We sell caravan accessories, and owners of heavy caravans ask for a way to place them on the drive or pitch without a car. We want a battery-powered, radio-controlled mover trolley on tracks that carries the nose of the caravan and steers it.

1. Volume is 1,000 a year. It is a middle-priced product: cost matters, but so does a long life.
2. It moves a caravan of 2,500 kg, also up a slope of 10 per cent, and carries a nose weight of up to 300 kg.
3. Driving speed is 9 m/min on the level, so that one person can walk round and watch.
4. It works on paving, firm gravel and short grass, and turns under a standing caravan to any heading. The ground under tug and caravan may differ in slope by 8 degrees.
5. It attaches to an A-frame drawbar, whose members run about 16 degrees off the centre line. Drawbars differ in width. The owner fits the attachment with hand tools, without drilling or welding.
6. The point that carries the nose must be adjustable from 430 to 490 mm above ground, to within 15 mm.
7. It must stand in a locker of 600 by 500 mm.
8. Two people lift it, so the tug without its attachment weighs under 40 kg.
9. When the operator lets go of the handset's keys, or radio or power fails, it must stop the caravan, on the slope too, until the handbrake is set.
10. One charge gives half an hour of ordinary shunting. It recharges from household mains, 100 to 240 V, within 8 hours.
11. It is used in rain and stored damp.
12. Tracks must be tensioned, and worn parts renewed, with hand tools.

The designer's answer:

**What the caravan asks for**

1. **Pull.** With 1 per cent for rolling, the slope needs 2,500 × 9.81 × 0.11 = 2,698 N, and 54 N for the tug's own 35 kg and 20 kg of loose ballast: 2.75 kN.

2. **Grip.** Tug, ballast and nose weight press down with (35 + 20 + 300) × 9.81 = 3,483 N. At a rubber friction of 0.8 the tracks slip at 2.79 kN. No motor can better that, so this is the load case for the tower and its attachment. Without the ballast they would slip at 2.63 kN, and grip would end at about 2,400 kg; built in, it would break the lifting limit. So it is two steel blocks of 10 kg, lifted on once the tower is hitched. They stand on the deck before and behind the socket, each with a keel in the deck's channel that keeps it from sliding.

**Standing on soft ground**

3. **Two long belts, not two tyres.** Two belts 134 wide, with 400 mm on the ground, press at 3,483 / (2 × 134 × 400) = 0.03 MPa once the lugs sink in. Tyres at 1.5 bar press about five times as hard. Each belt has 46 rows of lugs 10 high, and a ply of polyester cords carries its pull.

4. **Rollers between the wheels.** Five axles a side, 60 apart, each with two acetal rollers, keep the lower run flat. Each axle is held at the body and at an outer side frame.

**Finding room for the motors**

5. **One gearmotor inside each wheel.** Two gearmotors end to end in the body need 2 × 123.5 = 247 mm. With tracks and covers the tug would be about 596 wide and 540 long, and would not fit the locker either way round. One larger motor per track would need 2,752 × 0.0557 / 2 = 77 N m, beyond a 56 mm gearbox limited to 45, and it would take the battery's room. Four motors inside the drums leave a body only 112 wide between the motor plates.

6. **Gearing.** One turn moves the belt by 28 notches of 12.5 = 350 mm. An 18,500 rpm motor on 720:1 gives 25.7 rpm, or 9.0 m/min. The slope asks for 2,752 × 0.0557 / 4 = 38 N m a wheel. The motor's 140 W are worth 52 N m before losses, so the gearbox must be 74 per cent efficient. Four stages may give only 65 to 75.

7. **Weight goes past the gearbox.** The drum runs inboard on a sealed 60 × 78 × 10 bearing on a fixed steel carrier, and outboard on a 20 mm stub in a plain bush. The output hexagon has 0.3 of play in the hub and only drives. The carrier also leads the motor's heat away.

**Keeping the tug from rearing up**

8. **The joint is low.** The tower is fast to the caravan and ends in a ball 191 above ground. At 2.79 kN that tips the tug with 532 N m. A joint at 450 would tip it with 1,254. The ball stands over the middle, so the weight resists with 3,483 × 0.2 = 697 N m both ways. The high joint would therefore rear up, and the low one does not.

9. **Why in the middle.** With the ball 102 further forward the weight would resist with 997 N m driving forwards, but with only 396 in reverse, enough for 2.1 kN. A steeper pull would tip the tug unless the operator first turned it round under the tower.

10. **Ball and socket.** A 34 mm ball of 42CrMo4 sits in a C45 seat under a bronze retainer. It swivels freely and tilts 10.9 degrees, until the collar meets the socket. Four finger screws hold the seat in; run in by 5, they hold the tower upright for hitching.

11. **Height.** A sleeve of 48.3 × 3.2 slides on a thick post, with four cross holes 25 apart. At the highest setting the top hole sees 2,786 × 0.287 = 800 N m, about 210 MPa in S355. The M8 height bolt carries the nose in double shear: 2,943 / (2 × 36.6) = 40 MPa.

**Holding on to the drawbar**

12. A telescopic bar braces the drawbar's members, clamped by one bolt, with an extension for wide ones. Its head is skewed by 16 degrees. A welded S355 receiver takes the tower's flat tongue, and a ring pin locks it. The receiver is closed to a box because a sideways pull twists it with 2,786 × 0.309 = 861 N m.

**Tensioning without skewing a wheel**

13. Each wheel hangs between a motor plate on the body and an axle plate on the side frame. Separate screws could set these unequally. Two stepped cams on one square tube shift all four plates of a side together, 2 mm each way in steps of 0.5, and their flats hold without a lock.

**Power, stopping and leads**

14. A 14.4 V, 12 Ah pack stands on edge behind the main board on one tray, which slides out at the front. Its cells, four abreast, bear 15 A each; full current asks 13.5. A 60 A fuse guards it. Each track's bridge is limited to 27 A.

15. Bridges or relays short the motors whenever they are not driven, the relays even without power. A friction brake on each motor would hold the slope, but it would add four brakes and their wiring; they are left out to save cost. They must go in before release, closed by springs and opened by current; their torque, room and draw have to be worked out.

16. Motor leads pass bare 12 mm holes, plug and all; slit grommets then close these. Slack loops let the tray and caps be drawn off. The radio sits behind a plastic cap, outside the aluminium.

**How it is made at 1,000 a year**

- Body and side frames: 6063 extrusions, sawn, drilled and anodised. One section gives the battery room, the slots for nut bars and tower plate, and the screw ports.
- Plates, discs, cams, tongue and receiver: laser-cut steel, mostly 4.76 or 6.35 thick, bent or welded where needed, then zinc plated. No press tools.
- Carriers, hubs, socket, collar, seat and stud: turned.
- Ballast: flat bar 150 × 40, sawn, with a laser-cut keel welded on, then zinc plated.
- Drums, rollers, caps, covers and handset shells: injection moulded with draft. Both caps share a mould; the rear one is drilled for the charging socket.
- Belts: pressed over their cords in a mould.
- Bought: gearmotors, bearings, bushes, battery, charger, membrane keys, connectors, screws.

**Order of assembly**

1. Slide socket plate and nut bars into the body.
2. Feed in the leads of the four drives, bolt the drives on and fit the grommets.
3. Push on the drums with their bearings, then the belts, hubs and outer discs.
4. Stack each side frame on its own bolts and offer it up as one. Turn the cams, then tighten.
5. Fit shims, circlips, guide tabs and covers.
6. Slide in the tray, plugging in the leads while it stands 100 out; close the caps on their gaskets.
7. Drop in the tower; set finger screws and ring pin.

For service, the side covers come off with four screws each, and a long key reaches the motor plates' bolts through the frame.

**Check against the brief**

Two changes due before release are not yet in the model: it lacks the brakes and the safe-slope marking.

- Volume: met by the processes above. Price: not costed; to be done before release, brakes included. Long life: not shown; the wear of belts, rollers, bushes and gearboxes has to be worked out and tested.
- 2,500 kg up 10 per cent: open for the drive, as the motors' 140 W are enough only if the gearboxes reach 74 per cent, and four stages may give only 65 to 75. The drag of belts and rollers comes on top and has to be worked out; if the motors then fall short, stronger ones must go in. Grip is not shown even with the ballast on and the full 300 kg on the nose: 355 × 9.81 × 0.8 = 2,786 N against 2,752. Below 2,752 / (0.8 × 9.81) − 55 = 296 kg on the nose it is missed. That leaves 1 per cent in hand on an assumed friction, so grip, also in the wet, and gearbox efficiency are to be tested. Where grip falls short, it takes more ballast, or a lower slope or load, about which the buyer has yet to be asked.
- 300 kg nose weight: met in the height bolt, 40 MPa in shear against some 120 even in stainless class 50. The tower's 210 MPa stay below 355, but leave out the notches at its holes, the tongue's weld and fatigue, which have to be worked out; deck, wheels and rollers are to be tested under it. At the slip limit, with the tower highest, the receiver's sharp corners may take a small set; to be tested with the ballast on, and rounded or thickened if they do.
- 9 m/min: to be tested with a heavy caravan on the level. The gearing gives 9.0 at the motor's rated speed.
- Ground: to be tested on gravel and grass. The body's rails clear hard ground by only 20 mm.
- Any heading: the joint turns all round; turning on the spot under full nose weight is to be tested. Slope difference of 8 degrees: met, 10.9.
- Drawbar fit: M8 and M10 bolts clamp it without drilling or welding; the widths it spans are to be worked out, and tested over a range of caravans.
- Height: met, 425 to 500; never more than 12.5 off.
- Locker: met, 540 by 455 over lugs and covers.
- Mass: met, 35 kg without the brakes, which may add just under 5. The ballast is lifted on separately, 10 kg at a time.
- Stopping: missed on the slope. Shorted motors slow the caravan to a creep but do not hold it; the operator must set the handbrake. Without ballast or help from rolling drag, even braked tracks hold 2,500 kg only from 2,535 × 0.1 / 0.8 − 35 = 282 kg on the nose; the safe slope for less, and for wet ground, has to be worked out, tested and marked on the tug before release. Whether such a limit will do is an open question to the buyer.
- Half an hour: not shown, as 14.4 × 12 / 320 = 0.54 h rests on an assumed mean of 320 W; 11 Ah would give only 0.495. That leaves a mean of 25 W for all four brakes; to be tested, and a higher draw needs a larger pack.
- Recharge: to be tested. 12 Ah at 2 A is 6 h, plus the taper at the end.
- Rain and damp: to be tested. Caps have gaskets and wheel bearings have seals.
- Hand tools: met for tensioning, belts and rollers. Wheel bearings and bushes are pressed in, so with hand tools they are changed together with their drum or axle plate.
- The motors have no temperature sensor. Their heat is reckoned from current, which is cheaper but less sure. Whether this protects them at full pull is to be tested; if not, sensors must be added.

design.py (build123d, millimetres) builds the pieces and their assembly, and ends with product, the parts list, where each made piece names the folder of its shop programs. Its other words: bodies: what moves as one, the first standing still; joins: how the copies of a body hold; joints: a tree, each at 0 in the pose drawn; stops: copies that meet at the end of a range; couples: gears, screws, belts and cables; rolls: how it runs on the floor; cables: drawn only; order: each copy with the way it comes from, and how far; show: about six seconds of the product at work; along: threaded on before the wire is fixed; beside: lies by the product; carries: the load of its use; yearly: how many are made in a year; spec: the ratings, loads, sizes and flows of such a product; drives: what moves each axis; tools: tool points with their payload. Part 1 of 4:

FILE: design.py
"""Camper Trolley CT2500: a tracked, radio-controlled caravan mover with its tall tower and its kit.

x runs across the tug to its left, y from the front cap to the rear, z up.
"""

import math

from build123d import *


# ---------------------------------------------------------------- stock
PLATE = 4.76  # most steel plate
THICK_PLATE = 6.35
PLATE_BEND = 6.35  # inside radius
MOULD_DRAFT = 1
SAW_BREAK = 0.4  # on the sawn ends of what is too long for the tumbler

# ---------------------------------------------------------------- tracks and wheels
AXLE_Y = 200
AXLE_Z = 70
WHEEL_R = 54
NOTCHES = 28
NOTCH_R = 2.5
TRACK_W = 134
TRACK_T = 6
LUG_PITCH = 25
CORD_W, CORD_T = 128, 1  # a ply of polyester cords carries the track's pull
PITCH_R = NOTCHES * LUG_PITCH / 2 / (2 * math.pi)  # the track bends about its cords, so they lie where a notch's pitch is a rib's
CORD_PIP_X, CORD_PIP_D = 32, 2.5  # pips on the mandrel hold the ply at that height, and leave holes between the ribs
LUG_H = 10
LUG_ROOT, LUG_TIP = 13, 7  # along the track
LUG_SPACING, LUG_STAGGER = 32, 7  # of the gaps across it
LUG_GAP_ROOT, LUG_GAP_TIP = 4, 11
LUG_SHOULDER = 12  # the edge blocks slope down over this
RIB_R, RIB_L = 2.3, 80  # drive ribs; a smooth lane each side is left for the rollers

DISC_R, DISC_T = 62, 2.66
DRUM_L = 68  # each half
DRUM_X = 66 + DISC_T  # the wheel's inboard face
TRACK_X = DRUM_X + DRUM_L
DRUM_END_X = TRACK_X + DRUM_L
DRUM_TAPER = 0.7  # draft over a half, which also crowns the wheel
DRUM_RIM, DRUM_WEB = 4.8, 3
DRUM_FILLET, DRUM_RIB_FILLET = DRUM_WEB / 2, 0.8  # on both sides of the web, and at the ribs' roots
WELD_LAND, WELD_MELT, WELD_BEAD, WELD_TRAP = 1.6, 0.8, 0.4, 2  # each half melts down by 0.8; its bead stays in a rebate, under the notches
DRUM_SCREW_R, DRUM_SCREWS, DISC_SCREW_HOLE = 43.5, 4, 3.9  # the heads clear the side cover at the end of the take-up
DRUM_BOSS_D, DRUM_BOSS_H, DRUM_PILOT = 7.6, 17.5, 2.9
DRUM_PEG_R, DRUM_PEG_D, DRUM_PEG_H = 45, 6.5, 2.5  # four pegs take the torque from the disc
BEARING_BORE, BEARING_D, BEARING_W, BEARING_LIP = 60, 78, 10, 72  # 6812-2RS
BEARING_PRESS, BEARING_SLIP, BEARING_FLOAT = 0.08, 0.03, 1.3  # tight in the drum; it floats on the carrier, and the bush locates the wheel

# ---------------------------------------------------------------- body
BODY_L = 442
BODY_X, BODY_WALL = 56, 3
FLOOR_Z, FLOOR_T = 39.3, 3.5
DECK_Z, DECK_LIP = 175, 2.6
CHANNEL_X, CHANNEL_SLOT_X, CHANNEL_Z, CHANNEL_T = 39, 50.5, 165.5, 6
WING_Z = 149
WING_ARC = [(93, 152.5), (73, 166.5), (50, DECK_Z)]
WING_GROOVES, WING_GROOVE_R = 8, 0.7
RAIL_X = 60.5  # outer face of the T-slot rail and of the rib over the motor plates
RAIL_SLOT = 13.5
SLOT_MOUTH = 11
CAP_SCREWS = [(52.5, 159.5), (50, 48.5)]
PORT_D, PORT_DEPTH = 3.3, 15
NUT_BAR_T, NUT_BAR_W, NUT_BAR_L = 7.94, 16, 270
BOLT_PITCH = 60
BOLT_YS = [k * BOLT_PITCH for k in range(-2, 3)]
TIE_Y = BOLT_YS[-1]
NUT_BAR_SCREW_Y = TIE_Y - BOLT_PITCH / 2  # holds a bar in its slot until the long bolts are in
NUT_BAR_YS = BOLT_YS + [NUT_BAR_SCREW_Y]
LEAD_OFFSET, LEAD_HOLE = 11, 12  # motor leads, from the axle towards the middle; their plug passes the bare hole
LEAD_D, LEAD_PITCH, GROMMET_LIP, GROMMET_BARB = 3.2, 3.6, 2, 2.5

# ---------------------------------------------------------------- track tension
# Two stepped cams on one square tube spread a side's motor plates and axle plates alike, so that both wheels stay square.
TENSION, TENSION_STEP = 2, 0.5  # of each wheel, each way; a step stretches the cords by 2, which is 440 N
CAM_R, CAM_STEP_ANGLE, CAM_NOSE = 18, 18, 4  # to the middle step; half the width of the plate ends that bear on it
CAM_KEY_R, CAM_KEY_ANGLE, CAM_KEY_D = 13.5, 60, 4  # for a pin spanner
CAM_TUBE_W, CAM_TUBE_WALL, CAM_TUBE_R, CAM_PLAY, CAM_TUBE_HOLE = 12.7, 2.1, 2.5, 0.2, 16.5

# ---------------------------------------------------------------- drive
MOTOR_PLATE_W = 54
CARRIER_X, CARRIER_L = BODY_X + PLATE, 66
CARRIER_FLANGE_D, CARRIER_D, CARRIER_BORE = 65, 59, 38.7  # heat paste fills the 0.1 round the motor
CARRIER_PCD, CARRIER_SCREW_ANGLE = 49, 45
CARRIER_TAP_DEPTH = 13
DOWEL_D, DOWEL_L, DOWEL_OUT, DOWEL_FIT, DOWEL_DEPTH = 4, 12, 4, 0.02, 10  # two centre the gearbox and take its torque; tight in the carrier, free in the gearbox
DOWEL_SLOT = 0.6  # the gearbox is ordered with one dowel hole and one radial slot, so much longer than wide: the dowels' distance may scatter
MOTOR_D, MOTOR_L = 38.5, 57  # 550 can with its flux ring
GEARBOX_X, GEARBOX_D, GEARBOX_L = CARRIER_X + CARRIER_L, 56, 62
GEAR_RATIO, GEARBOX_TORQUE = 720, 45
OUTPUT_AF, OUTPUT_L = 14, 18  # hexagon shaft
HUB_X = GEARBOX_X + GEARBOX_L + 3.5
HUB_D, HUB_FLANGE_D, HUB_FLANGE_T, HUB_PCD = 28, 53, 8, 42
HUB_HEX_AF, HUB_HEX_DEPTH, HUB_PILOT_DEPTH, HUB_LEAD_IN = 14.3, 16, 18, 1.6  # the shaft floats in it, and only drives
STUB_D, STUB_END_X = 20, 222
STUB_PLAY = 0.04
BUSH_D, BUSH_L, BUSH_FLANGE_D, BUSH_FLANGE_T = 23, 7, 30, 1.5
SHIM_D, SHIM_T = 28, 1  # DIN 988
CIRCLIP_T, CIRCLIP_GROOVE_D, CIRCLIP_GROOVE_W = 1.2, 19, 1.3  # DIN 471, 20 x 1.2

# ---------------------------------------------------------------- side frames
FRAME_L, FRAME_H = 276, 100
FRAME_X, FRAME_T = 204.5, 5  # outer face of the flanges
FRAME_WEB_X, FRAME_WEB_T = 211.5, 3
FRAME_RIB_T, FRAME_RIB_H, FRAME_HOLE = 3.8, 3, 8.4
AXLE_PLATE_W = 45
AXLE_PLATE_X = FRAME_WEB_X + PLATE  # its outer face
CIRCLIP_X = FRAME_WEB_X + BUSH_L - BUSH_FLANGE_T + SHIM_T + 0.25
CAM_TUBE_L = AXLE_PLATE_X + CAM_PLAY - BODY_X  # its bolt clamps it to the body
TIE_D, TIE_WALL = 15.875, 3.5
TIE_L = FRAME_WEB_X - FRAME_WEB_T - CARRIER_X
ROLLER_D, ROLLER_W, ROLLER_HUB_D, ROLLER_L = 32, 20, 21, 32
ROLLER_SINK = 0.3  # into the rubber
ROLLER_Z = AXLE_Z - WHEEL_R + ROLLER_D / 2 - ROLLER_SINK
ROLLER_AXLE_D, ROLLER_AXLE_WALL = TIE_D, TIE_WALL
ROLLER_AXLE_L = FRAME_X - FRAME_T - RAIL_X
ROLLER_PLAY, ROLLER_END_PLAY = 0.35, 0.5
ROLLER_XS = [RAIL_X + ROLLER_END_PLAY, FRAME_X - FRAME_T - ROLLER_END_PLAY - ROLLER_L]
SPACER_D, SPACER_WALL = 19.05, 1.2
SPACER_L = ROLLER_AXLE_L - 2 * ROLLER_L - 4 * ROLLER_END_PLAY
TAB_Y, TAB_W, TAB_T, TAB_BEND = 127, 28, 1.52, 6.2
TAB_SCREW_Z, TAB_SCREW_PITCH = 113, 13
TAB_FOOT, TAB_BLADE = (-6.5, 7), (11, 33)  # heights from its screws
TAB_FLAT, TAB_WING, TAB_WING_ANGLE = 19, 6.5, 45

COVER_X, COVER_R, COVER_WALL = 208.5, 52.3, 2.3
COVER_RIM_H, COVER_H = 5.5, 19
COVER_DOME_R, COVER_DOME_ARC = 45, 46
COVER_BAND_R, COVER_BAND_DEPTH = 15.5, 1.2
COVER_SCREW_Y, COVER_SCREW_DZ, COVER_SEAT = 97.5, 41, 2.5
COVER_WELL_D, COVER_RING_H = 8.4, 10.5
COVER_POCKET_W, COVER_POCKET_H = 32, 8

# ---------------------------------------------------------------- end caps
GASKET_T, GASKET_GAP = 1.5, 1.25  # free and squeezed
CAP_Y = BODY_L / 2 + GASKET_GAP
CAP_WALL, CAP_X, CAP_BOTTOM, CAP_PROUD = 2.4, 55.8, 40, 1.5
CAP_DEPTH, CAP_CROWN_Z, CAP_CROWN_R, CAP_PLAN_R = 42, 113, 118, 180  # its face is a barrel: radii seen from the side and from above
CAP_SEAT, CAP_WELL_D = 3.5, 9.5
CAP_FILLET, CAP_CORNER, CAP_WELL_FILLET = CAP_WALL / 2, 1.4, 1  # inside corners: at a wall's foot, along the pull, and on the floors of wells and scoops
CAP_LEDGE_Z, CAP_BAR_Z, CAP_BAR_T = 161.5, 173.5, 4
CAP_DRAINS, CAP_DRAIN_PITCH = 4, 15
CAP_GROOVE_ZS, CAP_GROOVE_L, CAP_GROOVE_W, CAP_GROOVE_DEPTH = (52, 69, 86), 86, 6.5, 0.7
CAP_SCOOP_Z, CAP_SCOOP_H, CAP_SCOOP_DEPTH = 122, 22, 6.5
PANEL_W, PANEL_H, PANEL_Z, PANEL_DEPTH, PANEL_SLOPE = 77, 56, 132, 26, 13
PANEL_RECESS_X, PANEL_RECESS_Z = 39.5, 104
AERIAL_R, AERIAL_DEPTH = 11, 16.4  # the aerial's housing stands upright in the sloping panel
BUTTON, LAMP = (23, -12), (-24, -12)  # on the panel
JACK_HOLE = 8.2
TAIL, TAIL_SLOT = (0, -19), (14, 7)  # the front panel's tail and its plug pass here, away from the key
MEMBRANE_T, FILM_T = 0.8, 0.5
RADIO_W, RADIO_H, RADIO_Z, RADIO_DEPTH, RADIO_PITCH = 56, 34, 80, 21, 47

# ---------------------------------------------------------------- tower
TOWER_Y, TOWER_TURN = 0, -5  # in the middle, so that the weight resists tipping alike both ways
BASE_L, BASE_W = 124, 100
BASE_SCREW_X, BASE_SCREW_PITCH, BASE_HEAD_HOLE = 45, 55, 7.5  # the heads pass the deck's lips and bear on the plate
SOCKET_Z, SOCKET_TOP = CHANNEL_Z + THICK_PLATE, 216
SOCKET_D, SOCKET_BORE = 60, 44.4
KNOB_Z, KNOB_D, KNOB_H, KNOB_SCREW_L = 208, 20, 10, 20
KNOB_TRAVEL = 5  # run in, the finger screws hold the neck upright for hitching; backed off, they keep the ball seat in
BALL_Z, BALL_R, BALL_PLAY = 191, 17, 0.08
SEAT_D, SEAT_TOP, SEAT_HOLE = 44, 203, 18
RETAINER_D, RETAINER_PRESS, RETAINER_LIP = 40, 0.08, 8
SEAL_BORE, SEAL_CORD, SEAL_ROOM = 33, 2, 2.7
NECK_D, NECK_AF, STUD_THREAD, STUD_L = 22, 19, 16, 20
COLLAR_Z, COLLAR_D, COLLAR_H, COLLAR_SPIGOT_H = 221, 48, 11, 12
EDGE_BREAK = 0.5
TONGUE_Z = 450 - THICK_PLATE  # its underside
HEIGHT_STEP, HEIGHT_HOLES, HEIGHT_BOLT_Z, HEIGHT_HOLE_D = 25, 4, 403, 8.3
POST_D, POST_WALL = 41.275, 7.938
POST_L = TONGUE_Z - HEIGHT_STEP - COLLAR_Z - COLLAR_H
SLEEVE_D, SLEEVE_WALL, SLEEVE_Z = 48.3, 3.2, 260
SLEEVE_L = TONGUE_Z - SLEEVE_Z
GUIDE_Z, GUIDE_ANGLES = 269, (-30, 90, 210)
TONGUE_W, TONGUE_BACK, TONGUE_SHOULDER, TONGUE_NOSE, TONGUE_NOSE_R = 73, 40, 30, 87, 25
BEVEL_W, BEVEL_H = 4, 2.2  # on both faces of the tongue's nose and on the receiver's eye, to lead them together
EYE_Y, EYE_R, EYE_D = 52, 12.5, 8.8
LUG_DROP, LUG_W, LUG_BACK = 6, 42, 36
PIN_D, PIN_L, PIN_HEAD_D, PIN_HEAD_H, PIN_RING_D, PIN_WIRE = 8, 42, 12.5, 10, 48, 2.5  # linch pin
# The collar's edge meets the socket's rim at this tilt.
_EDGE, _RISE = COLLAR_D / 2 - EDGE_BREAK, COLLAR_Z - BALL_Z
TILT = round(math.degrees(math.acos((SOCKET_TOP - BALL_Z) / math.hypot(_EDGE, _RISE)) - math.atan2(_EDGE, _RISE)), 1)

# ---------------------------------------------------------------- electrics
TRAY_Z, TRAY_L, TRAY_W, TRAY_H, TRAY_T = FLOOR_Z + FLOOR_T, 430, 78, 15, 1.9
TRAY_SCREWS = [(x, y) for x in (-26, 26) for y in (-206, 206)]
CLINCH_HOLE, STANDOFF_D, STANDOFF_L = 5.4, 4.2, 6
PACK_Y, PACK_L, PACK_W, PACK_H = 90, 152, 44, 70  # 4S4P of 18650 cells beside a protection board; on edge, it stays 15 from the tips of the long bolts
PAD_T, PAD_FITTED = 3, 2.1
PACK_Z = TRAY_Z + TRAY_T + PAD_FITTED
STRAP_FOOT, STRAP_SIDE_L, STRAP_SIDE_H, TRAY_BEND = 22, 100, 18, 2
STRAP_SPAN, STRAP_GAP = PACK_L + 0.2, PACK_W + 0.4  # inside, along and across
STRAP_W = STRAP_GAP - 2 * TRAY_BEND
STRAP_STUDS = [(x, s * (STRAP_SPAN / 2 + 14)) for x in (-12, 12) for s in (-1, 1)]
PCB_T, BOARD_HOLE = 1.6, 3.2
BOARD_Y, BOARD_L, BOARD_W, BOARD_Z = -107, 180, 72, TRAY_Z + STANDOFF_L
BRIDGE_Y, MOTOR_SOCKET_Y = 32, -31  # on the board, as the sockets below
BOARD_SCREWS = [(x, y) for x in (-30, 30) for y in (-85, MOTOR_SOCKET_Y, 85)]
BATTERY_SOCKET = (0, 82)
MOTOR_SOCKETS = [(s * x, MOTOR_SOCKET_Y) for s in (1, -1) for x in (9.5, 21)]  # left front, left rear, right front, right rear
SIGNAL_SOCKET, KEY_SOCKET, INLET_SOCKET = (-15, -84), (15, -84), (-26, -66)  # radio, front panel, charging socket
SIGNAL_WAYS, KEY_WAYS, INLET_WAYS = 4, 3, 2  # so that each of their leads fits its own socket only
XT60_PITCH, XT30_PITCH, JST_PITCH = 7.2, 5, 2.5
XT60, XT30 = (15.6, 8.2, 16), (10.2, 5.2, 10.5)  # length, width, height of a socket
JST = {ways: (ways * JST_PITCH + 2.4, 5.8, 7) for ways in (SIGNAL_WAYS, KEY_WAYS, INLET_WAYS)}  # JST XH
FUSE_Y, FUSE_BOX, FUSE_PITCH = -30, (20, 50, 18), 29  # on the strap

# ---------------------------------------------------------------- crossbar, lying on its back
OUTER_AT, OUTER_TURN = (281, -122), 74
OUTER_W, OUTER_WALL, OUTER_R = 34.925, 2.7, 4
HEAD_U, HEAD_SKEW = 227, 16  # the head is square to the drawbar's slanting member
FOOT_U, FOOT_V, FOOT_L, FOOT_H, FOOT_FLANGE = 92, 22, 210, 56, 28
FOOT_PAD_W, FOOT_PAD_T = 16, 2
OUTER_L = HEAD_U + FOOT_U / math.cos(math.radians(HEAD_SKEW))
LOCK_U, LOCK_L = 14, 20
EXTENSION_W, EXTENSION_WALL, EXTENSION_R, EXTENSION_L, EXTENSION_OUT = 23.812, 1.9, 2.5, 140, 41
EXTENSION_SPIGOT, EXTENSION_SLEEVE_L, PLUG_WELD_U, PLUG_WELD_D = 100, 240, 20, 9  # the sleeve has the inner tube's section
BRACKET_L, BRACKET_W, BRACKET_BOLT_V = 56, 116, 34.5
GUSSET_W, GUSSET_H = 38, 32
PACKER_L, WASHER_W = 40, 22
RECEIVER_Z, RECEIVER_W = OUTER_W + 2 * PLATE, 92
RECEIVER_FRONT, RECEIVER_RISE, RECEIVER_BACK, RECEIVER_EYE = -18, (22, 34), 100, 119
RECEIVER_STEP = 22
CHEEK_TOE, CHEEK_APEX, CHEEK_HEEL = 15, 27, (31, 37)  # its height at the front, where it reaches the lip, and where its lower edge steps up
BED_Z, BED_FRONT = 14, 33.7  # a plate closes the receiver to a box, and bears on the drawbar's member
END_WALL_Z, END_WALL_H = 6, 14
END_WALL_STEP_W = 80  # a step props the receiver plate's edge where the tongue levers on it; the slits beside it drain the box
LIP_GAP, LIP_V, LIP_NOTCH = 7.5, 26.5, (44, 36)
LIP_POINT_V, LIP_RAMP, LIP_PLAY = 17, 32, 0.15  # the lips' ramps stop the tower's sleeve where the ring pin's holes line up

INNER_AT, INNER_TURN = (321, -404), 70
INNER_W, INNER_WALL, INNER_R, INNER_L = 28.575, 1.9, 3, 421
HOOK_W, HOOK_T, HOOK_BEND = 80, 3.42, 3
SLOTTED_U, SLOTTED_L = 333, 56
HOOK_BOLT_U, HOOK_BOLT_V = 336, 26
HOOK_Z = INNER_W + PLATE
HOOK_US, HOOK_RISE, HOOK_LIP = (315, 364, 431), 24, 12
JAW_U, JAW_W, JAW_H = 413, 68, 22

# ---------------------------------------------------------------- the rest of the kit
SUPPORT_AT, SUPPORT_TURN = (111, -357), -32
SUPPORT_L, SUPPORT_WIDE, SUPPORT_NARROW = 115, 144, 114
SUPPORT_HOLES = [(-43, 44), (38, 35)]
SADDLE_AT, SADDLE_TURN = (88, -347), 88
SADDLE_L, SADDLE_W, SADDLE_H, SADDLE_SPAN = 113, 44, 40, 35.5
SPARE_BOLTS = [(116, -351, -59), (149, -365, 121)]  # under the head, and heading
BOOT_AT, BOOT_D, BOOT_H, BOOT_T, CUFF_H = (256, -308), 66, 54, 2, 13
HANDSET_AT, HANDSET_TURN = (17, -487), 37
HANDSET_L, HANDSET_SIDE, HANDSET_W, HANDSET_H, HANDSET_WALL, HANDSET_DRAFT = 136, 122, 58, 26, 2.2, 2
HANDSET_SPLIT = HANDSET_H / 2
HANDSET_SCREWS = [(x, y) for x in (-50, 50) for y in (-18, 18)]
KEYPAD_L, KEYPAD_W = 106, 49
KEYS, KEY_D = [(x, y) for x in (-31, 31) for y in (-12.5, 12.5)], 13.5
WINDOW_Y, WINDOW_L, WINDOW_W = -13, 21, 5
KEYPAD_TAIL_X = -25
HANDSET_BOARD_L, HANDSET_BOARD_W, HANDSET_BOARD_Z, HANDSET_BOARD_PITCH = 84, 48, 17.4, 74
HOLDER, CELL_D, CELL_L, CELL_BAY = (58, 32, 15), 14.3, 50.3, 14.6  # IEC LR6
CHARGER_AT, CHARGER_TURN, CHARGER = (-117, -352), 38, (109, 44, 32)
BALLAST_AT = [(-325, -110), (-325, 110)]  # two blocks of 10 kg, lying on their backs
BALLAST_L, BALLAST_W, BALLAST_H = 202, 150, 40  # across the deck, where the ends stand out over its wings for the fingers; along it; and high
KEEL_W, KEEL_L = 2 * CHANNEL_X - 2, 156  # lies in the deck's channel, between socket plate and cap; welded at its ends, clear of the deck's lips

# ---------------------------------------------------------------- standard parts: head diameter, head height, key
CAP_HEAD = {4: (7, 4, 3), 8: (13, 8, 6)}
BUTTON_HEAD = {4: (7.6, 2.2, 2.5), 5: (9.5, 2.75, 3), 6: (10.5, 3.3, 4)}
PAN_HEAD = {2.9: (5.5, 2.4), 3: (5.6, 2.4), 3.5: (6.6, 2.9)}
HEX_HEAD = {8: (13, 5.3), 10: (16, 6.4)}
NUT = {4: (7, 3.2, 1.8), 8: (13, 6.8, 2.4), 10: (16, 8.4, 3)}  # and the height of a lock nut's collar
WASHER = {8: (8.4, 16, 1.6), 10: (10.5, 20, 2)}
CLEAR = {3: 3.4, 4: 4.5, 5: 5.5, 6: 6.6, 8: 9, 10: 11}

UP = (Align.CENTER, Align.CENTER, Align.MIN)
DOWN = (Align.CENTER, Align.CENTER, Align.MAX)
SIDES = (1, -1)


# ================================================================ sketching helpers
def figure(points):
    """A polygon; a third number rounds that corner."""
    with BuildSketch() as flat:
        Polygon(*[p[:2] for p in points], align=None)
        for p in points:
            if len(p) > 2:
                fillet(flat.vertices().sort_by_distance((p[0], p[1], 0))[0], p[2])
    face = flat.face()
    return face if face.normal_at().Z > 0 else -face


def contour(points):
    """A closed outline; a third number reaches that point along an arc of this radius, clockwise if positive."""
    with BuildSketch() as flat:
        with BuildLine():
            for a, b in zip(points, points[1:] + points[:1]):
                RadiusArc(a[:2], b[:2], b[2]) if len(b) > 2 else Line(a[:2], b[:2])
        make_face()
    face = flat.face()
    return face if face.normal_at().Z > 0 else -face


def strip(points, thickness, radius):
    """The section of bent sheet about its middle line."""
    with BuildSketch() as flat:
        with BuildLine():
            FilletPolyline(*points, radius=radius + thickness / 2)
        trace(line_width=thickness)
    return flat.sketch


def both_sides(half):
    """Completes an outline whose right half is given."""
    return half + [(-p[0], *p[1:]) for p in reversed(half)]


def polar(r, degrees):
    return r * math.cos(math.radians(degrees)), r * math.sin(math.radians(degrees))


def round_tube(d, wall, length):
    with BuildPart() as tube:
        with BuildSketch():
            Circle(d / 2)
            Circle(d / 2 - wall, mode=Mode.SUBTRACT)
        extrude(amount=length)
    return tube.part


def square_tube(width, wall, radius, length):
    """Along x from 0."""
    with BuildPart() as tube:
        with BuildSketch(Plane.YZ):
            RectangleRounded(width, width, radius)
            RectangleRounded(width - 2 * wall, width - 2 * wall, radius - wall, mode=Mode.SUBTRACT)
        extrude(amount=length)
    return tube.part


def sharp(part, edges):
    """Those of the edges at which two of the part's faces meet in a corner."""
    normals = {edge: [] for edge in edges}
    for face in part.faces():
        for edge in set(face.edges()) & set(normals):
            normals[edge].append(face.normal_at(edge @ 0.5))
    return [edge for edge, pair in normals.items() if pair[0].get_angle(pair[-1]) > 20]


def radial(degrees, z):
    """A plane on the z axis that looks outward."""
    return Plane((0, 0, z), x_dir=(0, 0, 1), z_dir=(*polar(1, degrees), 0))


# ================================================================ body
def body_section():
    """The extrusion: a closed box with ribbed wings, a slot for the socket plate, and slots for the nut bars."""
    inside, slot = BODY_X - BODY_WALL, NUT_BAR_W + 0.6
    rail_in, rail_bottom = RAIL_X - 2 * BODY_WALL - RAIL_SLOT, ROLLER_Z - slot / 2 - BODY_WALL
    rib = AXLE_Z + MOTOR_PLATE_W / 2 + 0.2
    with BuildSketch() as section:
        with BuildLine():
            Polyline(WING_ARC[2], (CHANNEL_X, DECK_Z), (CHANNEL_X, DECK_Z - DECK_LIP), (CHANNEL_SLOT_X, DECK_Z - DECK_LIP),
                     (CHANNEL_SLOT_X, CHANNEL_Z), (0, CHANNEL_Z), (0, FLOOR_Z), (rail_in, FLOOR_Z), (rail_in, rail_bottom),
                     (RAIL_X, rail_bottom), (RAIL_X, TRAY_Z), (BODY_X, TRAY_Z), (BODY_X, rib), (RAIL_X, rib), (RAIL_X, rib + BODY_WALL),
                     (BODY_X, rib + BODY_WALL), (BODY_X, WING_Z), (WING_ARC[0][0], WING_Z), WING_ARC[0])
            wing = ThreePointArc(*WING_ARC)
        make_face()
        with Locations((0, TRAY_Z)):  # the room for battery and board
            Rectangle(inside, CHANNEL_Z - CHANNEL_T - TRAY_Z, align=Align.MIN, mode=Mode.SUBTRACT)
        skin = [wing @ t - (wing % t).rotate(Axis.Z, -90) * 3.4 for t in (0.1, 0.5, 0.86)]
        with BuildLine():  # the wing is hollow
            ThreePointArc(*skin)
            Polyline(skin[2], (skin[2].X, WING_Z + BODY_WALL), (skin[0].X, WING_Z + BODY_WALL), skin[0])
        make_face(mode=Mode.SUBTRACT)
        with Locations((RAIL_X - BODY_WALL, ROLLER_Z)):  # T-slot for the roller bolts
            Rectangle(RAIL_SLOT, slot, align=(Align.MAX, Align.CENTER), mode=Mode.SUBTRACT)
            Rectangle(2 * BODY_WALL + 1, CLEAR[8], mode=Mode.SUBTRACT)
        with Locations((inside, AXLE_Z)):  # T-slot inside the wall
            Rectangle(NUT_BAR_T + 3.1, slot + 5.6, align=(Align.MAX, Align.CENTER))
            Rectangle(NUT_BAR_T + 0.3, slot, align=(Align.MAX, Align.CENTER), mode=Mode.SUBTRACT)
            Rectangle(2 * NUT_BAR_T, SLOT_MOUTH, align=(Align.MAX, Align.CENTER), mode=Mode.SUBTRACT)
        for (x, z), opening in zip(CAP_SCREWS, (225, 135)):  # screw ports for the caps
            with Locations((x, z)):
                Circle(PORT_D / 2 + BODY_WALL)
                if z < AXLE_Z:
                    add(figure([(0, 0), (-3.5, TRAY_Z - z), (inside - x, TRAY_Z - z), (inside - x, 0)]))
                Circle(PORT_D / 2, mode=Mode.SUBTRACT)
                add(figure([(0, 0), polar(5.4, opening - 30), polar(5.4, opening + 30)]), mode=Mode.SUBTRACT)
        fillet([v for v in section.vertices() if v.X > 1 and abs(v.Y - WING_Z) < 4 and v.X > WING_ARC[0][0] - 1], 1.2)
        fillet([v for v in section.vertices() if abs(v.X - CHANNEL_X) < 0.01 or abs(v.Y - rail_bottom) < 0.01], 0.8)
        with Locations([wing @ (0.07 + 0.068 * k) for k in range(WING_GROOVES)]):
            Circle(WING_GROOVE_R, mode=Mode.SUBTRACT)
        mirror(about=Plane.YZ)
    return section.sketch


BASE_SCREWS = [(s * BASE_SCREW_X, e * BASE_SCREW_PITCH / 2) for s in SIDES for e in SIDES]
PORTS = [(s * x, z) for x, z in CAP_SCREWS for s in SIDES]


def make_body():
    with BuildPart() as body:
        extrude(Plane.XZ * body_section(), amount=BODY_L / 2, both=True)
        rims = [edge for end in body.faces().filter_by(Axis.Y) for edge in end.outer_wire().edges()]
        chamfer([edge for edge in rims if edge.center().Z < TRAY_Z + 1], SAW_BREAK)  # floor and rails stand out under the caps, where a hand lifts the tug
        for s in SIDES:
            with BuildSketch(Plane.YZ.offset(s * (BODY_X - BODY_WALL / 2))):
                with Locations([(s * y, AXLE_Z) for y in NUT_BAR_YS]):
                    Circle(CLEAR[8] / 2)
                with Locations([(e * (AXLE_Y - LEAD_OFFSET), AXLE_Z) for e in SIDES]):
                    Circle(LEAD_HOLE / 2)
            extrude(amount=BODY_WALL, both=True, mode=Mode.SUBTRACT)
            with BuildSketch(Plane.XZ.offset(s * (BODY_L - PORT_DEPTH) / 2)):  # M4 in the ports
                with Locations(PORTS):
                    Circle(2)
            extrude(amount=PORT_DEPTH / 2, both=True, mode=Mode.SUBTRACT)
        with Locations([(x, TOWER_Y + y, DECK_Z) for x, y in BASE_SCREWS]):
            Cylinder(BASE_HEAD_HOLE / 2, DECK_LIP + 1, align=DOWN, mode=Mode.SUBTRACT)
            Cylinder(2, DECK_Z - CHANNEL_Z + CHANNEL_T, align=DOWN, mode=Mode.SUBTRACT)  # M4 in the channel's floor
        with Locations([(x, y, FLOOR_Z) for x, y in TRAY_SCREWS]):
            Cylinder(CLEAR[4] / 2, FLOOR_T, align=UP, mode=Mode.SUBTRACT)
    return body.part


def make_nut_bar():
    with BuildPart() as bar:
        with BuildSketch():
            RectangleRounded(NUT_BAR_L, NUT_BAR_W, 3)
            with Locations([(y, 0) for y in NUT_BAR_YS]):
                Circle(4, mode=Mode.SUBTRACT)  # M8
        extrude(amount=NUT_BAR_T)
    return bar.part


# ================================================================ end caps: x across, y is the height, z points away from the body
PANEL_PLANE = Plane((0, PANEL_Z, PANEL_DEPTH), x_dir=(1, 0, 0), z_dir=(0, *polar(1, 90 - PANEL_SLOPE)))


def cap_barrel(inset):
    """The cap's crowned face, turned about an upright axis."""
    reach = 85
    radius, crown = CAP_CROWN_R - inset, CAP_PLAN_R - inset
    ends = crown - radius + math.sqrt(radius**2 - reach**2)
    centre = (0, CAP_CROWN_Z, CAP_DEPTH - CAP_PLAN_R)
    with BuildPart() as barrel:
        revolve(Plane(centre) * contour([(0, reach), (ends, reach), (ends, -reach, radius), (0, -reach)]), Axis(centre, (0, -1, 0)), 180)
    return barrel.part


def cap_outline(inset=0.0, eased=False):
    tip, crown, top = [(x + dx, z + CAP_PROUD) for (x, z), dx in zip(WING_ARC, (2, 1, 0))]
    under = WING_Z - CAP_PROUD
    with BuildSketch() as outline:
        with BuildLine():
            Polyline(top, (0, top[1]), (0, CAP_BOTTOM), (CAP_X, CAP_BOTTOM), (CAP_X, under), (tip[0], under), tip)
            ThreePointArc(tip, crown, top)
        make_face()
        mirror(about=Plane.YZ)
        if inset:
            offset(amount=-inset, kind=Kind.INTERSECTION)
            if eased:  # where a horn meets the side and the top
                fillet([v for v in outline.vertices() if v.Y > under and 1 < abs(v.X) < CAP_X], inset)
        else:
            fillet([v for v in outline.vertices() if abs(v.X) > tip[0] - 1 or v.Y < CAP_BOTTOM + 1 and abs(v.X) > 1], 2.5)
    return outline.sketch


def cap_recess(inset):
    """The sloping panel between two rails, and the ledge above it."""
    foot = -2 if inset else 0
    with BuildPart() as ledge:
        with BuildSketch(Plane.XY.offset(foot if inset else CAP_BAR_T)):
            with Locations((0, CAP_LEDGE_Z - inset)):
                Rectangle(2 * (PANEL_RECESS_X + (inset or -0.5)), 30, align=(Align.CENTER, Align.MIN))
        extrude(amount=CAP_DEPTH + 7, taper=-MOULD_DRAFT)
        if not inset:
            fillet(ledge.edges().sort_by(Axis.Z)[:-4], CAP_FILLET)
    with BuildPart() as recess:
        with BuildSketch(Plane.XY.offset(foot)):
            with Locations((0, PANEL_RECESS_Z - inset)):
                RectangleRounded(2 * (PANEL_RECESS_X + inset), 90, inset or CAP_CORNER, align=(Align.CENTER, Align.MIN))
        extrude(amount=CAP_DEPTH + 7, taper=-MOULD_DRAFT)
        split(bisect_by=PANEL_PLANE.offset(-inset))
        if not inset:
            fillet(recess.faces().filter_by(PANEL_PLANE).edges(), CAP_FILLET)
        with Locations(Location((0, CAP_LEDGE_Z + 5, AERIAL_DEPTH), (90, 0, 0))):
            Cylinder(AERIAL_R - inset, 60, align=UP, mode=Mode.SUBTRACT)
        add(ledge.part)
    return recess.part


def cap_form(inset=0.0):
    """The cap's skin as a solid; with an inset, the room inside it."""
    sunk = 1 if inset else 0
    (well_x, well_z), (corner_x, corner_z) = CAP_SCREWS
    with BuildPart() as wells:
        with BuildSketch(Plane.XY.offset(-2 if inset else CAP_SEAT)):
            for s in SIDES:
                with Locations((s * well_x, well_z)):  # screw wells under the wings
                    Circle(CAP_WELL_D / 2 + 0.85 * inset)
                with Locations((s * (corner_x + 10), corner_z - 10)):  # and open ones in the bottom corners
                    RectangleRounded(20 + CAP_WELL_D + 2 * inset, 20 + CAP_WELL_D + 2 * inset, CAP_WELL_D / 2 + inset)
                with Locations((s * (CAP_X + 5), CAP_SCOOP_Z)):  # finger scoops in the sides
                    RectangleRounded(2 * (CAP_SCOOP_DEPTH + 5 + inset), CAP_SCOOP_H + 2 * inset, 6 + inset)
        extrude(amount=CAP_DEPTH + 5, taper=-MOULD_DRAFT)
        if not inset:
            fillet(wells.edges().group_by(Axis.Z)[0], CAP_WELL_FILLET)
    with BuildPart() as form:
        extrude(Plane.XY.offset(-sunk) * cap_outline(inset, eased=True), amount=CAP_DEPTH + 3, taper=MOULD_DRAFT)
        add(cap_barrel(inset), mode=Mode.INTERSECT)
        add(cap_recess(inset), mode=Mode.SUBTRACT)
        add(wells.part, mode=Mode.SUBTRACT)
    return form.part


def cap_room():
    """The room inside the cap, with its corners rounded."""
    with BuildPart() as room:
        add(cap_form(CAP_WALL))
        fillet(sharp(room, [e for e in room.edges() if abs((e % 0.5).Z) > 0.99 and abs(e.center().Y - CAP_LEDGE_Z) > 2 * CAP_WALL]), CAP_CORNER)
        fillet(room.faces().filter_by(GeomType.REVOLUTION).sort_by(SortBy.AREA)[-1].edges(), CAP_FILLET)
        ledge = room.faces().sort_by_distance((0, CAP_LEDGE_Z, CAP_BAR_T))[0]
        fillet([e for e in ledge.edges() if e.center().Z > AERIAL_DEPTH], CAP_FILLET)
    return room.part


RADIO_SCREWS = [(s * RADIO_PITCH / 2, 0) for s in SIDES]


def make_end_cap():
    with BuildPart() as grooves:
        with BuildSketch(Plane.XY.offset(10)):
            with Locations([(0, z) for z in CAP_GROOVE_ZS]):
                SlotOverall(CAP_GROOVE_L - 4, CAP_GROOVE_W - 1)
        extrude(amount=CAP_DEPTH - 10, taper=-MOULD_DRAFT)
        add(cap_barrel(CAP_GROOVE_DEPTH), mode=Mode.SUBTRACT)
    with BuildPart() as bosses:  # for the radio board
        with Locations([(x, RADIO_Z, RADIO_DEPTH) for x, _ in RADIO_SCREWS]):
            Cone(2.8, 3.1, CAP_DEPTH - RADIO_DEPTH, align=UP)
            Cone(1.2, 1.1, 11.5, align=UP, mode=Mode.SUBTRACT)
        add(cap_barrel(CAP_WALL / 2), mode=Mode.INTERSECT)
    with BuildPart() as cap:
        add(cap_form())
        add(cap_room(), mode=Mode.SUBTRACT)
        add(grooves.part, mode=Mode.SUBTRACT)
        add(bosses.part)
        with BuildSketch(Plane.XY.offset(-1)):
            with Locations((0, CAP_BAR_Z)):  # the bar across the deck's channel is lower than the wings
                Rectangle(2 * PANEL_RECESS_X - 1.6, 10, align=(Align.CENTER, Align.MIN))
            with Locations((0, CHANNEL_Z + 2.2)):  # rain drains through it
                with GridLocations(CAP_DRAIN_PITCH, 0, CAP_DRAINS, 1):
                    Rectangle(4, 3.6)
        extrude(amount=CAP_BAR_T + CAP_FILLET + 1, taper=-MOULD_DRAFT, mode=Mode.SUBTRACT)
        with Locations([(x, z, 0) for x, z in PORTS]):
            Cylinder(CLEAR[4] / 2, CAP_SEAT, align=UP, mode=Mode.SUBTRACT)
        with BuildSketch(Plane(PANEL_PLANE.from_local_coords((*TAIL, -2 * CAP_WALL)))):
            RectangleRounded(*TAIL_SLOT, 0.8)
        extrude(amount=4 * CAP_WALL, taper=-MOULD_DRAFT, mode=Mode.SUBTRACT)
    return cap.part


def make_rear_cap():
    """The same moulding, drilled for the charging socket; at the front the key has the whole wall behind it."""
    with BuildPart() as cap:
        add(make_end_cap())
        with BuildSketch(PANEL_PLANE.offset(1)):
            with Locations(BUTTON):
                Circle(JACK_HOLE / 2)
        extrude(amount=-CAP_WALL - 2, mode=Mode.SUBTRACT)
    return cap.part


def make_cap_gasket():
    top, side = CHANNEL_Z - CHANNEL_T - 3, CAP_X - CAP_SCOOP_DEPTH - CAP_WALL - 1
    with BuildPart() as gasket:
        with BuildSketch():
            add(cap_outline(0.6))
            with Locations((0, CHANNEL_Z)):
                Rectangle(2 * CHANNEL_X, 20, align=(Align.CENTER, Align.MIN), mode=Mode.SUBTRACT)
            add(figure(both_sides([(side - 3, TRAY_Z + 1.5, 1), (side - 3, 55, 1), (side, 58, 1), (side, 150, 1), (side - 5, top, 1)])), mode=Mode.SUBTRACT)
            with Locations(PORTS):
                Circle(2.1, mode=Mode.SUBTRACT)
        extrude(amount=GASKET_T)
    return gasket.part


def panel_outline():
    """Both panels are notched round the aerial's housing."""
    slope = math.radians(PANEL_SLOPE)
    with BuildSketch() as outline:
        RectangleRounded(PANEL_W, PANEL_H, 1.5)
        with Locations((0, (PANEL_DEPTH - AERIAL_DEPTH) / math.sin(slope))):
            Ellipse(AERIAL_R + 0.4, AERIAL_R / math.sin(slope) + 0.8, mode=Mode.SUBTRACT)
    return outline.sketch


def make_front_panel():
    with BuildPart() as panel:
        extrude(panel_outline(), amount=MEMBRANE_T)
        with Locations((*BUTTON, MEMBRANE_T)):  # the start and stop key, in an embossed rim
            Cylinder(6.5, 0.4, align=UP)
            Cylinder(5.5, 0.4, align=UP, mode=Mode.SUBTRACT)
            Cone(4, 3.2, 0.5, align=UP)
        with Locations((*LAMP, MEMBRANE_T)):
            Cone(2.2, 1.4, 0.5, align=UP)
    return panel.part


def make_rear_panel():
    with BuildPart() as panel:
        with BuildSketch():
            add(panel_outline())
            with Locations(BUTTON):
                Circle(JACK_HOLE / 2 + 0.1, mode=Mode.SUBTRACT)
        extrude(amount=FILM_T)
    return panel.part


# ================================================================ drive: z runs outward along the axle, x towards the nearer end of the tug
CARRIER_SCREWS = [polar(CARRIER_PCD / 2, CARRIER_SCREW_ANGLE + 90 * k) for k in range(4)]
GEARBOX_SCREWS = [polar(CARRIER_PCD / 2, 90 * k) for k in range(4)]
DOWELS = CARRIER_SCREWS[::2]
HUB_SCREWS = [polar(HUB_PCD / 2, 45 + 90 * k) for k in range(4)]
DRUM_SCREW_SPOTS = [polar(DRUM_SCREW_R, 360 / DRUM_SCREWS * k) for k in range(DRUM_SCREWS)]
DRUM_PEGS = [polar(DRUM_PEG_R, 45 + 90 * k) for k in range(4)]
MOTOR_PLATE_BOLT = [(TIE_Y - BOLT_PITCH - AXLE_Y, 0)]
SUNK_HEAD_D = 11.2  # ISO 10642 M5


def cam_end(half):
    """A plate's inner end, which narrows to bear on one step of the cam."""
    nose, shoulder = CAM_R - AXLE_Y, CAM_R - AXLE_Y + half - CAM_NOSE
    return [(shoulder, half, 4), (nose, CAM_NOSE), (nose, -CAM_NOSE), (shoulder, -half, 4)]


def make_motor_plate():
    half = MOTOR_PLATE_W / 2
    with BuildPart() as plate:
        with BuildSketch():
            add(figure([(30, -half, 10), (30, half, 10), *cam_end(half)]))
            with Locations((TIE_Y - AXLE_Y, 0), *MOTOR_PLATE_BOLT):
                SlotCenterToCenter(2 * TENSION, 8.4, mode=Mode.SUBTRACT)
            with Locations((-LEAD_OFFSET, 0), (NUT_BAR_SCREW_Y - AXLE_Y, 0)):  # these clear the grommet and the nut bar's screw
                SlotCenterToCenter(2 * TENSION, 17, mode=Mode.SUBTRACT)
        extrude(amount=PLATE)
        with Locations([Location((x, y, 0), (180, 0, 0)) for x, y in CARRIER_SCREWS]):
            CounterSinkHole(CLEAR[5] / 2, SUNK_HEAD_D / 2, counter_sink_angle=90)
    return plate.part


_SHOULDER, _SLIDING = DRUM_X - BEARING_FLOAT - CARRIER_X, (BEARING_BORE - BEARING_SLIP) / 2
_SEAT_END = _SHOULDER + BEARING_W + 2 * BEARING_FLOAT
CARRIER_OUTSIDE = [(CARRIER_D / 2 - 1, CARRIER_L), (CARRIER_D / 2, CARRIER_L - 1), (CARRIER_D / 2, _SEAT_END + 2), (_SLIDING, _SEAT_END), (_SLIDING, _SHOULDER),
                   (CARRIER_FLANGE_D / 2, _SHOULDER), (CARRIER_FLANGE_D / 2, 0)]
CARRIER_INSIDE = [(CARRIER_BORE / 2 + 0.6, CARRIER_L), (CARRIER_BORE / 2, CARRIER_L - 0.6), (CARRIER_BORE / 2, 0)]


def blind_hole(d, depth, core, drilled):
    """Down from z = 0: the thread or the reamed part, the drilled core under it, and the drill's point."""
    with BuildPart() as hole:
        revolve(Plane.XZ * contour([(0, 0), (d / 2, 0), (d / 2, -depth), (core / 2, -depth), (core / 2, -drilled), (0, -drilled - 0.3 * core)]), Axis.Z)
    return hole.part


def tapped_hole(d, pitch, depth):
    return blind_hole(d, depth, d - pitch, depth + 3 * pitch)


def make_motor_carrier():
    """Holds the gearbox, cools the motor inside it, and is the seat of the wheel's inboard bearing."""
    with BuildPart() as carrier:
        revolve(Plane.XZ * contour(CARRIER_OUTSIDE + CARRIER_INSIDE[::-1]), Axis.Z)
        with Locations([(x, y, CARRIER_L) for x, y in GEARBOX_SCREWS]):
            add(tapped_hole(4, 0.7, CARRIER_TAP_DEPTH), mode=Mode.SUBTRACT)
        with Locations([Location((x, y, 0), (180, 0, 0)) for x, y in CARRIER_SCREWS]):
            add(tapped_hole(5, 0.8, CARRIER_TAP_DEPTH), mode=Mode.SUBTRACT)
        with Locations([(x, y, CARRIER_L) for x, y in DOWELS]):
            add(blind_hole(DOWEL_D - DOWEL_FIT, DOWEL_DEPTH - 0.5, DOWEL_D - 0.2, DOWEL_DEPTH), mode=Mode.SUBTRACT)
    return carrier.part


def make_gearbox_dowel():
    with BuildPart() as dowel:
        Cylinder(DOWEL_D / 2, DOWEL_L, align=UP)
        chamfer(dowel.edges().filter_by(GeomType.CIRCLE), 0.4)
    return dowel.part


# The bought gearmotor; z = 0 is the gearbox's rear face.
def make_motor_stator():
    r = MOTOR_D / 2
    with BuildPart() as stator:
        revolve(Plane.XZ * contour([(1.65, 0), (r, 0), (r, 1 - MOTOR_L), (r - 1, -MOTOR_L), (6.5, -MOTOR_L), (6.5, -MOTOR_L - 4.5), (1.65, -MOTOR_L - 4.5),
                                    (1.65, 4 - MOTOR_L), (r - 2.5, 4 - MOTOR_L), (r - 2.5, -42), (12, -42), (12, -8), (r - 2.5, -8), (r - 2.5, -2), (1.65, -2)]), Axis.Z)
        with Locations((-LEAD_OFFSET, 0, -MOTOR_L)):  # both leads leave the brush plate here
            Box(5, 9, 2, align=DOWN)
    return stator.part


def make_motor_rotor():
    with BuildPart() as rotor:  # shaft, commutator, armature, and the first stage's sun
        revolve(Plane.XZ * contour([(0, 13), (4, 13), (4, 5), (1.6, 5), (1.6, -5), (8, -5), (11.5, -10), (11.5, -40), (8, -44), (4.5, -44), (4.5, -52),
                                    (1.6, -52), (1.6, -MOTOR_L - 4), (0, -MOTOR_L - 4)]), Axis.Z)
    return rotor.part


def make_gearbox():
    r = GEARBOX_D / 2
    with BuildPart() as gearbox:  # rear flange, ring gear of four stages, output bearing housing
        revolve(Plane.XZ * contour([(6.5, 0), (r + 0.5, 0), (r + 0.5, 6), (r, 6), (r, 48), (r + 0.5, 48), (r + 0.5, GEARBOX_L), (13, GEARBOX_L), (13, GEARBOX_L + 2),
                                    (8.53, GEARBOX_L + 2), (8.53, 48), (20.5, 48), (20.5, 4), (6.5, 4)]), Axis.Z)
        with Locations(GEARBOX_SCREWS):
            Cylinder(2.15, GEARBOX_L, align=UP, mode=Mode.SUBTRACT)
        with BuildSketch():
            with Locations(DOWELS[0]):
                Circle((DOWEL_D + DOWEL_FIT) / 2)
            with Locations(DOWELS[1]):
                SlotCenterToCenter(DOWEL_SLOT, DOWEL_D + DOWEL_FIT, rotation=CARRIER_SCREW_ANGLE)
        extrude(amount=DOWEL_OUT + 1, mode=Mode.SUBTRACT)
    return gearbox.part


def make_gearbox_output():
    with BuildPart() as output:
        revolve(Plane.XZ * contour([(0, 14), (4.5, 14), (4.5, 4.5), (20, 4.5), (20, 47.8), (8.5, 47.8), (8.5, GEARBOX_L + 2.2), (0, GEARBOX_L + 2.2)]), Axis.Z)
        with BuildSketch(Plane.XY.offset(GEARBOX_L)):
            RegularPolygon(OUTPUT_AF / 2, 6, major_radius=False)
        extrude(amount=OUTPUT_L)
        chamfer(output.edges().group_by(Axis.Z)[-1], 0.7)
    return output.part


_FLANGE, _STUB, _CLIP, HUB_L = (x - HUB_X for x in (DRUM_END_X, FRAME_WEB_X - BUSH_FLANGE_T - 0.2, CIRCLIP_X, STUB_END_X))
_JOURNAL = (STUB_D - STUB_PLAY) / 2
HUB_STUB_END = [(_JOURNAL - 0.8, HUB_L), (_JOURNAL, HUB_L - 0.8), (_JOURNAL, _STUB), (HUB_D / 2 - 0.5, _STUB), (HUB_D / 2, _STUB - 0.5),
                (HUB_D / 2, _FLANGE), (HUB_FLANGE_D / 2, _FLANGE), (HUB_FLANGE_D / 2, _FLANGE - HUB_FLANGE_T)]
HUB_MOTOR_END = [(HUB_D / 2 - 0.5, 0), (HUB_D / 2, 0.5), (HUB_D / 2, _FLANGE - HUB_FLANGE_T)]
HUB_GROOVE_Z = _CLIP - (CIRCLIP_GROOVE_W - CIRCLIP_T) / 2


def make_hub():
    with BuildPart() as hub:
        revolve(Plane.XZ * contour([(0, HUB_L)] + HUB_STUB_END + HUB_MOTOR_END[::-1] + [(0, 0)]), Axis.Z)
        with BuildSketch(Plane.XY.offset(HUB_GROOVE_Z)):
            Circle(STUB_D)
            Circle(CIRCLIP_GROOVE_D / 2, mode=Mode.SUBTRACT)
        extrude(amount=CIRCLIP_GROOVE_W, mode=Mode.SUBTRACT)
        Cylinder(OUTPUT_AF / 2, HUB_PILOT_DEPTH, align=UP, mode=Mode.SUBTRACT)  # room for the broach's chips
        with BuildSketch():
            RegularPolygon(HUB_HEX_AF / 2, 6, major_radius=False)
        extrude(amount=HUB_HEX_DEPTH, mode=Mode.SUBTRACT)
        Cone(OUTPUT_AF / 2 + HUB_LEAD_IN, OUTPUT_AF / 2, HUB_LEAD_IN, align=UP, mode=Mode.SUBTRACT)
        with Locations(HUB_SCREWS):
            Cylinder(3, HUB_L, align=UP, mode=Mode.SUBTRACT)  # M6
    return hub.part


_BORED = (BEARING_D - BEARING_PRESS) / 2
DRUM_SEAT = [(_BORED + 0.5, 0), (_BORED, 0.5), (_BORED, BEARING_W), (BEARING_LIP / 2, BEARING_W)]


DRUM_RIM_L = DRUM_L - WELD_TRAP

def drum_moulding(welded):
    """z = 0 is the end that takes a disc. Two halves are hot-plate welded at their open ends, in nests that centre and clock them by their pegs
    and stop at the finished length; before that, the land is longer by what melts into the bead."""
    rim, seat = WHEEL_R - DRUM_RIM, BEARING_D / 2
    sleeve, land = BEARING_W + DRUM_WEB, rim + WELD_LAND
    bead = DRUM_L - WELD_LAND * WELD_MELT / (2 * WELD_BEAD)
    end = [(land, DRUM_L + WELD_MELT), (rim, DRUM_L + WELD_MELT)]
    if welded:
        end = [(land, bead), (land + WELD_BEAD, bead), (land + WELD_BEAD, DRUM_L), (rim - WELD_BEAD, DRUM_L), (rim - WELD_BEAD, bead), (rim, bead)]
    with BuildPart() as rib:
        for z, reach, thick in ((1, seat + 2, 2.8), (DRUM_RIM_L - 1, rim - 5, 1.5)):
            with BuildSketch(Plane.XY.offset(z)):
                with Locations((reach, 0)):
                    Rectangle(rim + 0.6 - reach, thick, align=(Align.MIN, Align.CENTER))
        loft(ruled=True)
    with BuildPart() as drum:
        revolve(Plane.XZ * figure([(seat - 0.3, 0), (WHEEL_R - DRUM_TAPER, 0), (WHEEL_R, DRUM_RIM_L), (land, DRUM_RIM_L), *end, (rim, DRUM_RIM_L),
                                   (rim - DRUM_TAPER, DRUM_WEB, DRUM_FILLET), (seat + DRUM_WEB, DRUM_WEB, DRUM_FILLET), (seat + DRUM_WEB - 0.2, sleeve, 1.5),
                                   (BEARING_LIP / 2 + 0.1, sleeve), (BEARING_LIP / 2, BEARING_W - 0.3), (seat - 0.5, BEARING_W - 0.3, 0.8)]), Axis.Z)
        for angle in (0, 2 * 360 / NOTCHES):  # ribs behind the bosses, and between them
            with PolarLocations(0, DRUM_SCREWS, angle):
                add(rib.part)
        fillet(sharp(drum, [e for e in drum.edges() if abs((e % 0.5).Z) > 0.99 and rim - DRUM_TAPER < math.hypot(e.center().X, e.center().Y) < rim]), DRUM_RIB_FILLET)
        with PolarLocations(WHEEL_R, NOTCHES):
            Cone(NOTCH_R + DRUM_TAPER, NOTCH_R, DRUM_RIM_L, align=UP, mode=Mode.SUBTRACT)
        with Locations([(x, y, 1) for x, y in DRUM_SCREW_SPOTS]):
            Cone(DRUM_BOSS_D / 2, DRUM_BOSS_D / 2 - 0.2, DRUM_BOSS_H - 1, align=UP)
        with Locations(DRUM_SCREW_SPOTS):
            Cone(DRUM_PILOT / 2 + 0.05, DRUM_PILOT / 2 - 0.1, DRUM_BOSS_H - 2.5, align=UP, mode=Mode.SUBTRACT)
        with Locations(DRUM_PEGS):
            Cone(DRUM_PEG_D / 2 - 0.25, DRUM_PEG_D / 2, DRUM_PEG_H, align=DOWN)
    return drum.part


def drum_half(welded):
    with BuildPart() as drum:
        add(drum_moulding(welded))
        revolve(Plane.XZ * contour([(0, 0), *DRUM_SEAT[:-1], (0, BEARING_W)]), Axis.Z, mode=Mode.SUBTRACT)  # the bearing's seat is bored
    return drum.part


def make_drum_half():
    return drum_half(welded=True)


def guide_disc(bore, more=()):
    """Lies under z = 0, on a drum half."""
    with BuildPart() as disc:
        with BuildSketch():
            Circle(DISC_R)
            Circle(bore / 2, mode=Mode.SUBTRACT)
            for spots, d in ((DRUM_SCREW_SPOTS, DISC_SCREW_HOLE), (DRUM_PEGS, DRUM_PEG_D + 0.2), *more):
                with Locations(spots):
                    Circle(d / 2, mode=Mode.SUBTRACT)
        extrude(amount=-DISC_T)
    return disc.part


def make_inner_disc():
    return guide_disc(BEARING_LIP)


def make_outer_disc():
    return guide_disc(HUB_D + 0.2, [(HUB_SCREWS, CLEAR[6])])


def bearing_ring(edge, middle, ball, mode):
    """One ring of the sealed ball bearing, from its seat to the balls' circle."""
    way = math.copysign(1, middle - edge)
    with BuildPart() as ring:
        revolve(Plane.XZ * contour([(edge, 0.3), (edge + 0.3 * way, 0), (edge + 3 * way, 0), (edge + 3 * way, 0.4), (middle, 0.4), (middle, BEARING_W - 0.4),
                                    (edge + 3 * way, BEARING_W - 0.4), (edge + 3 * way, BEARING_W), (edge + 0.3 * way, BEARING_W), (edge, BEARING_W - 0.3)]), Axis.Z)
        with Locations((0, 0, BEARING_W / 2)):
            Torus((BEARING_BORE + BEARING_D) / 4, ball / 2, mode=mode)
    return ring.part


def make_bearing_inner_ring():
    return bearing_ring(BEARING_BORE / 2, (BEARING_BORE + BEARING_D) / 4 - 0.02, 4.4, Mode.ADD)


def make_bearing_outer_ring():
    return bearing_ring(BEARING_D / 2, (BEARING_BORE + BEARING_D) / 4 + 0.02, 4.6, Mode.SUBTRACT)


AXLE_PLATE_OUTLINE = [(20, -AXLE_PLATE_W / 2), (31, -12), (31, 12), (20, AXLE_PLATE_W / 2), *cam_end(AXLE_PLATE_W / 2)]


def make_axle_plate():
    with BuildPart() as plate:
        with BuildSketch():
            add(figure(AXLE_PLATE_OUTLINE))
            Circle(BUSH_D / 2, mode=Mode.SUBTRACT)
            with Locations((TIE_Y - AXLE_Y, 0), *MOTOR_PLATE_BOLT):  # for its own bolt, and for the key to the motor plate's
                SlotCenterToCenter(2 * TENSION, 8.4, mode=Mode.SUBTRACT)
        extrude(amount=PLATE)
    return plate.part


def make_tension_cam():
    """Two spirals of flat steps. A plate's push passes through the step that it bears on, so the cam stays where it is turned."""
    steps, turn = round(TENSION / TENSION_STEP), math.radians(CAM_STEP_ANGLE)

    def on_step(k, along):
        point = Vector(CAM_R + k * TENSION_STEP, along).rotate(Axis.Z, k * CAM_STEP_ANGLE)
        return point.X, point.Y

    corners = [on_step(k, (CAM_R + k * TENSION_STEP) * math.tan(turn / 2) + TENSION_STEP / math.sin(turn)) for k in range(-steps, steps)]
    spiral = [on_step(-steps, -2 * CAM_NOSE), *corners, on_step(steps, CAM_NOSE / 2)]
    with BuildPart() as cam:
        with BuildSketch():
            add(figure(spiral + [(-x, -y) for x, y in spiral]))
            RectangleRounded(CAM_TUBE_W + CAM_PLAY, CAM_TUBE_W + CAM_PLAY, CAM_TUBE_R, mode=Mode.SUBTRACT)
            with PolarLocations(CAM_KEY_R, 2, CAM_KEY_ANGLE):
                Circle(CAM_KEY_D / 2, mode=Mode.SUBTRACT)
        extrude(amount=PLATE)
    return cam.part


def make_cam_tube():
    return square_tube(CAM_TUBE_W, CAM_TUBE_WALL, CAM_TUBE_R, CAM_TUBE_L)


def make_axle_bush():
    with BuildPart() as bush:
        Cylinder(BUSH_D / 2, BUSH_L - BUSH_FLANGE_T, align=UP)
        Cylinder(BUSH_FLANGE_D / 2, BUSH_FLANGE_T, align=DOWN)
        Hole(STUB_D / 2)
    return bush.part


def make_circlip():
    inner = CIRCLIP_GROOVE_D / 2
    with BuildPart() as clip:
        with BuildSketch():
            with Locations((0.5, 0)):
                Circle(inner + 2.1)
            with Locations((-inner - 1, 0)):
                RectangleRounded(5, 11.6, 1.5)
            Circle(inner, mode=Mode.SUBTRACT)
            Rectangle(2 * inner, 3.6, align=(Align.MAX, Align.CENTER), mode=Mode.SUBTRACT)
            with Locations([(-inner - 1.5, s * 3.8) for s in SIDES]):
                Circle(1, mode=Mode.SUBTRACT)
        extrude(amount=CIRCLIP_T)
    return clip.part


def make_grommet():
    bore, neck = 4, LEAD_HOLE / 2
    with BuildPart() as grommet:
        revolve(Plane.XZ * contour([(bore, GROMMET_LIP), (neck + 1, GROMMET_LIP), (neck + GROMMET_LIP, 0), (neck, 0), (neck, -BODY_WALL), (neck + 0.8, -BODY_WALL),
                                    (neck - 0.4, -BODY_WALL - GROMMET_BARB), (bore, -BODY_WALL - GROMMET_BARB)]), Axis.Z)
        Box(LEAD_HOLE, 0.2, 4 * BODY_WALL, align=(Align.MAX, Align.CENTER, Align.CENTER), mode=Mode.SUBTRACT)  # slit, to go round leads that have their plug on
    return grommet.part
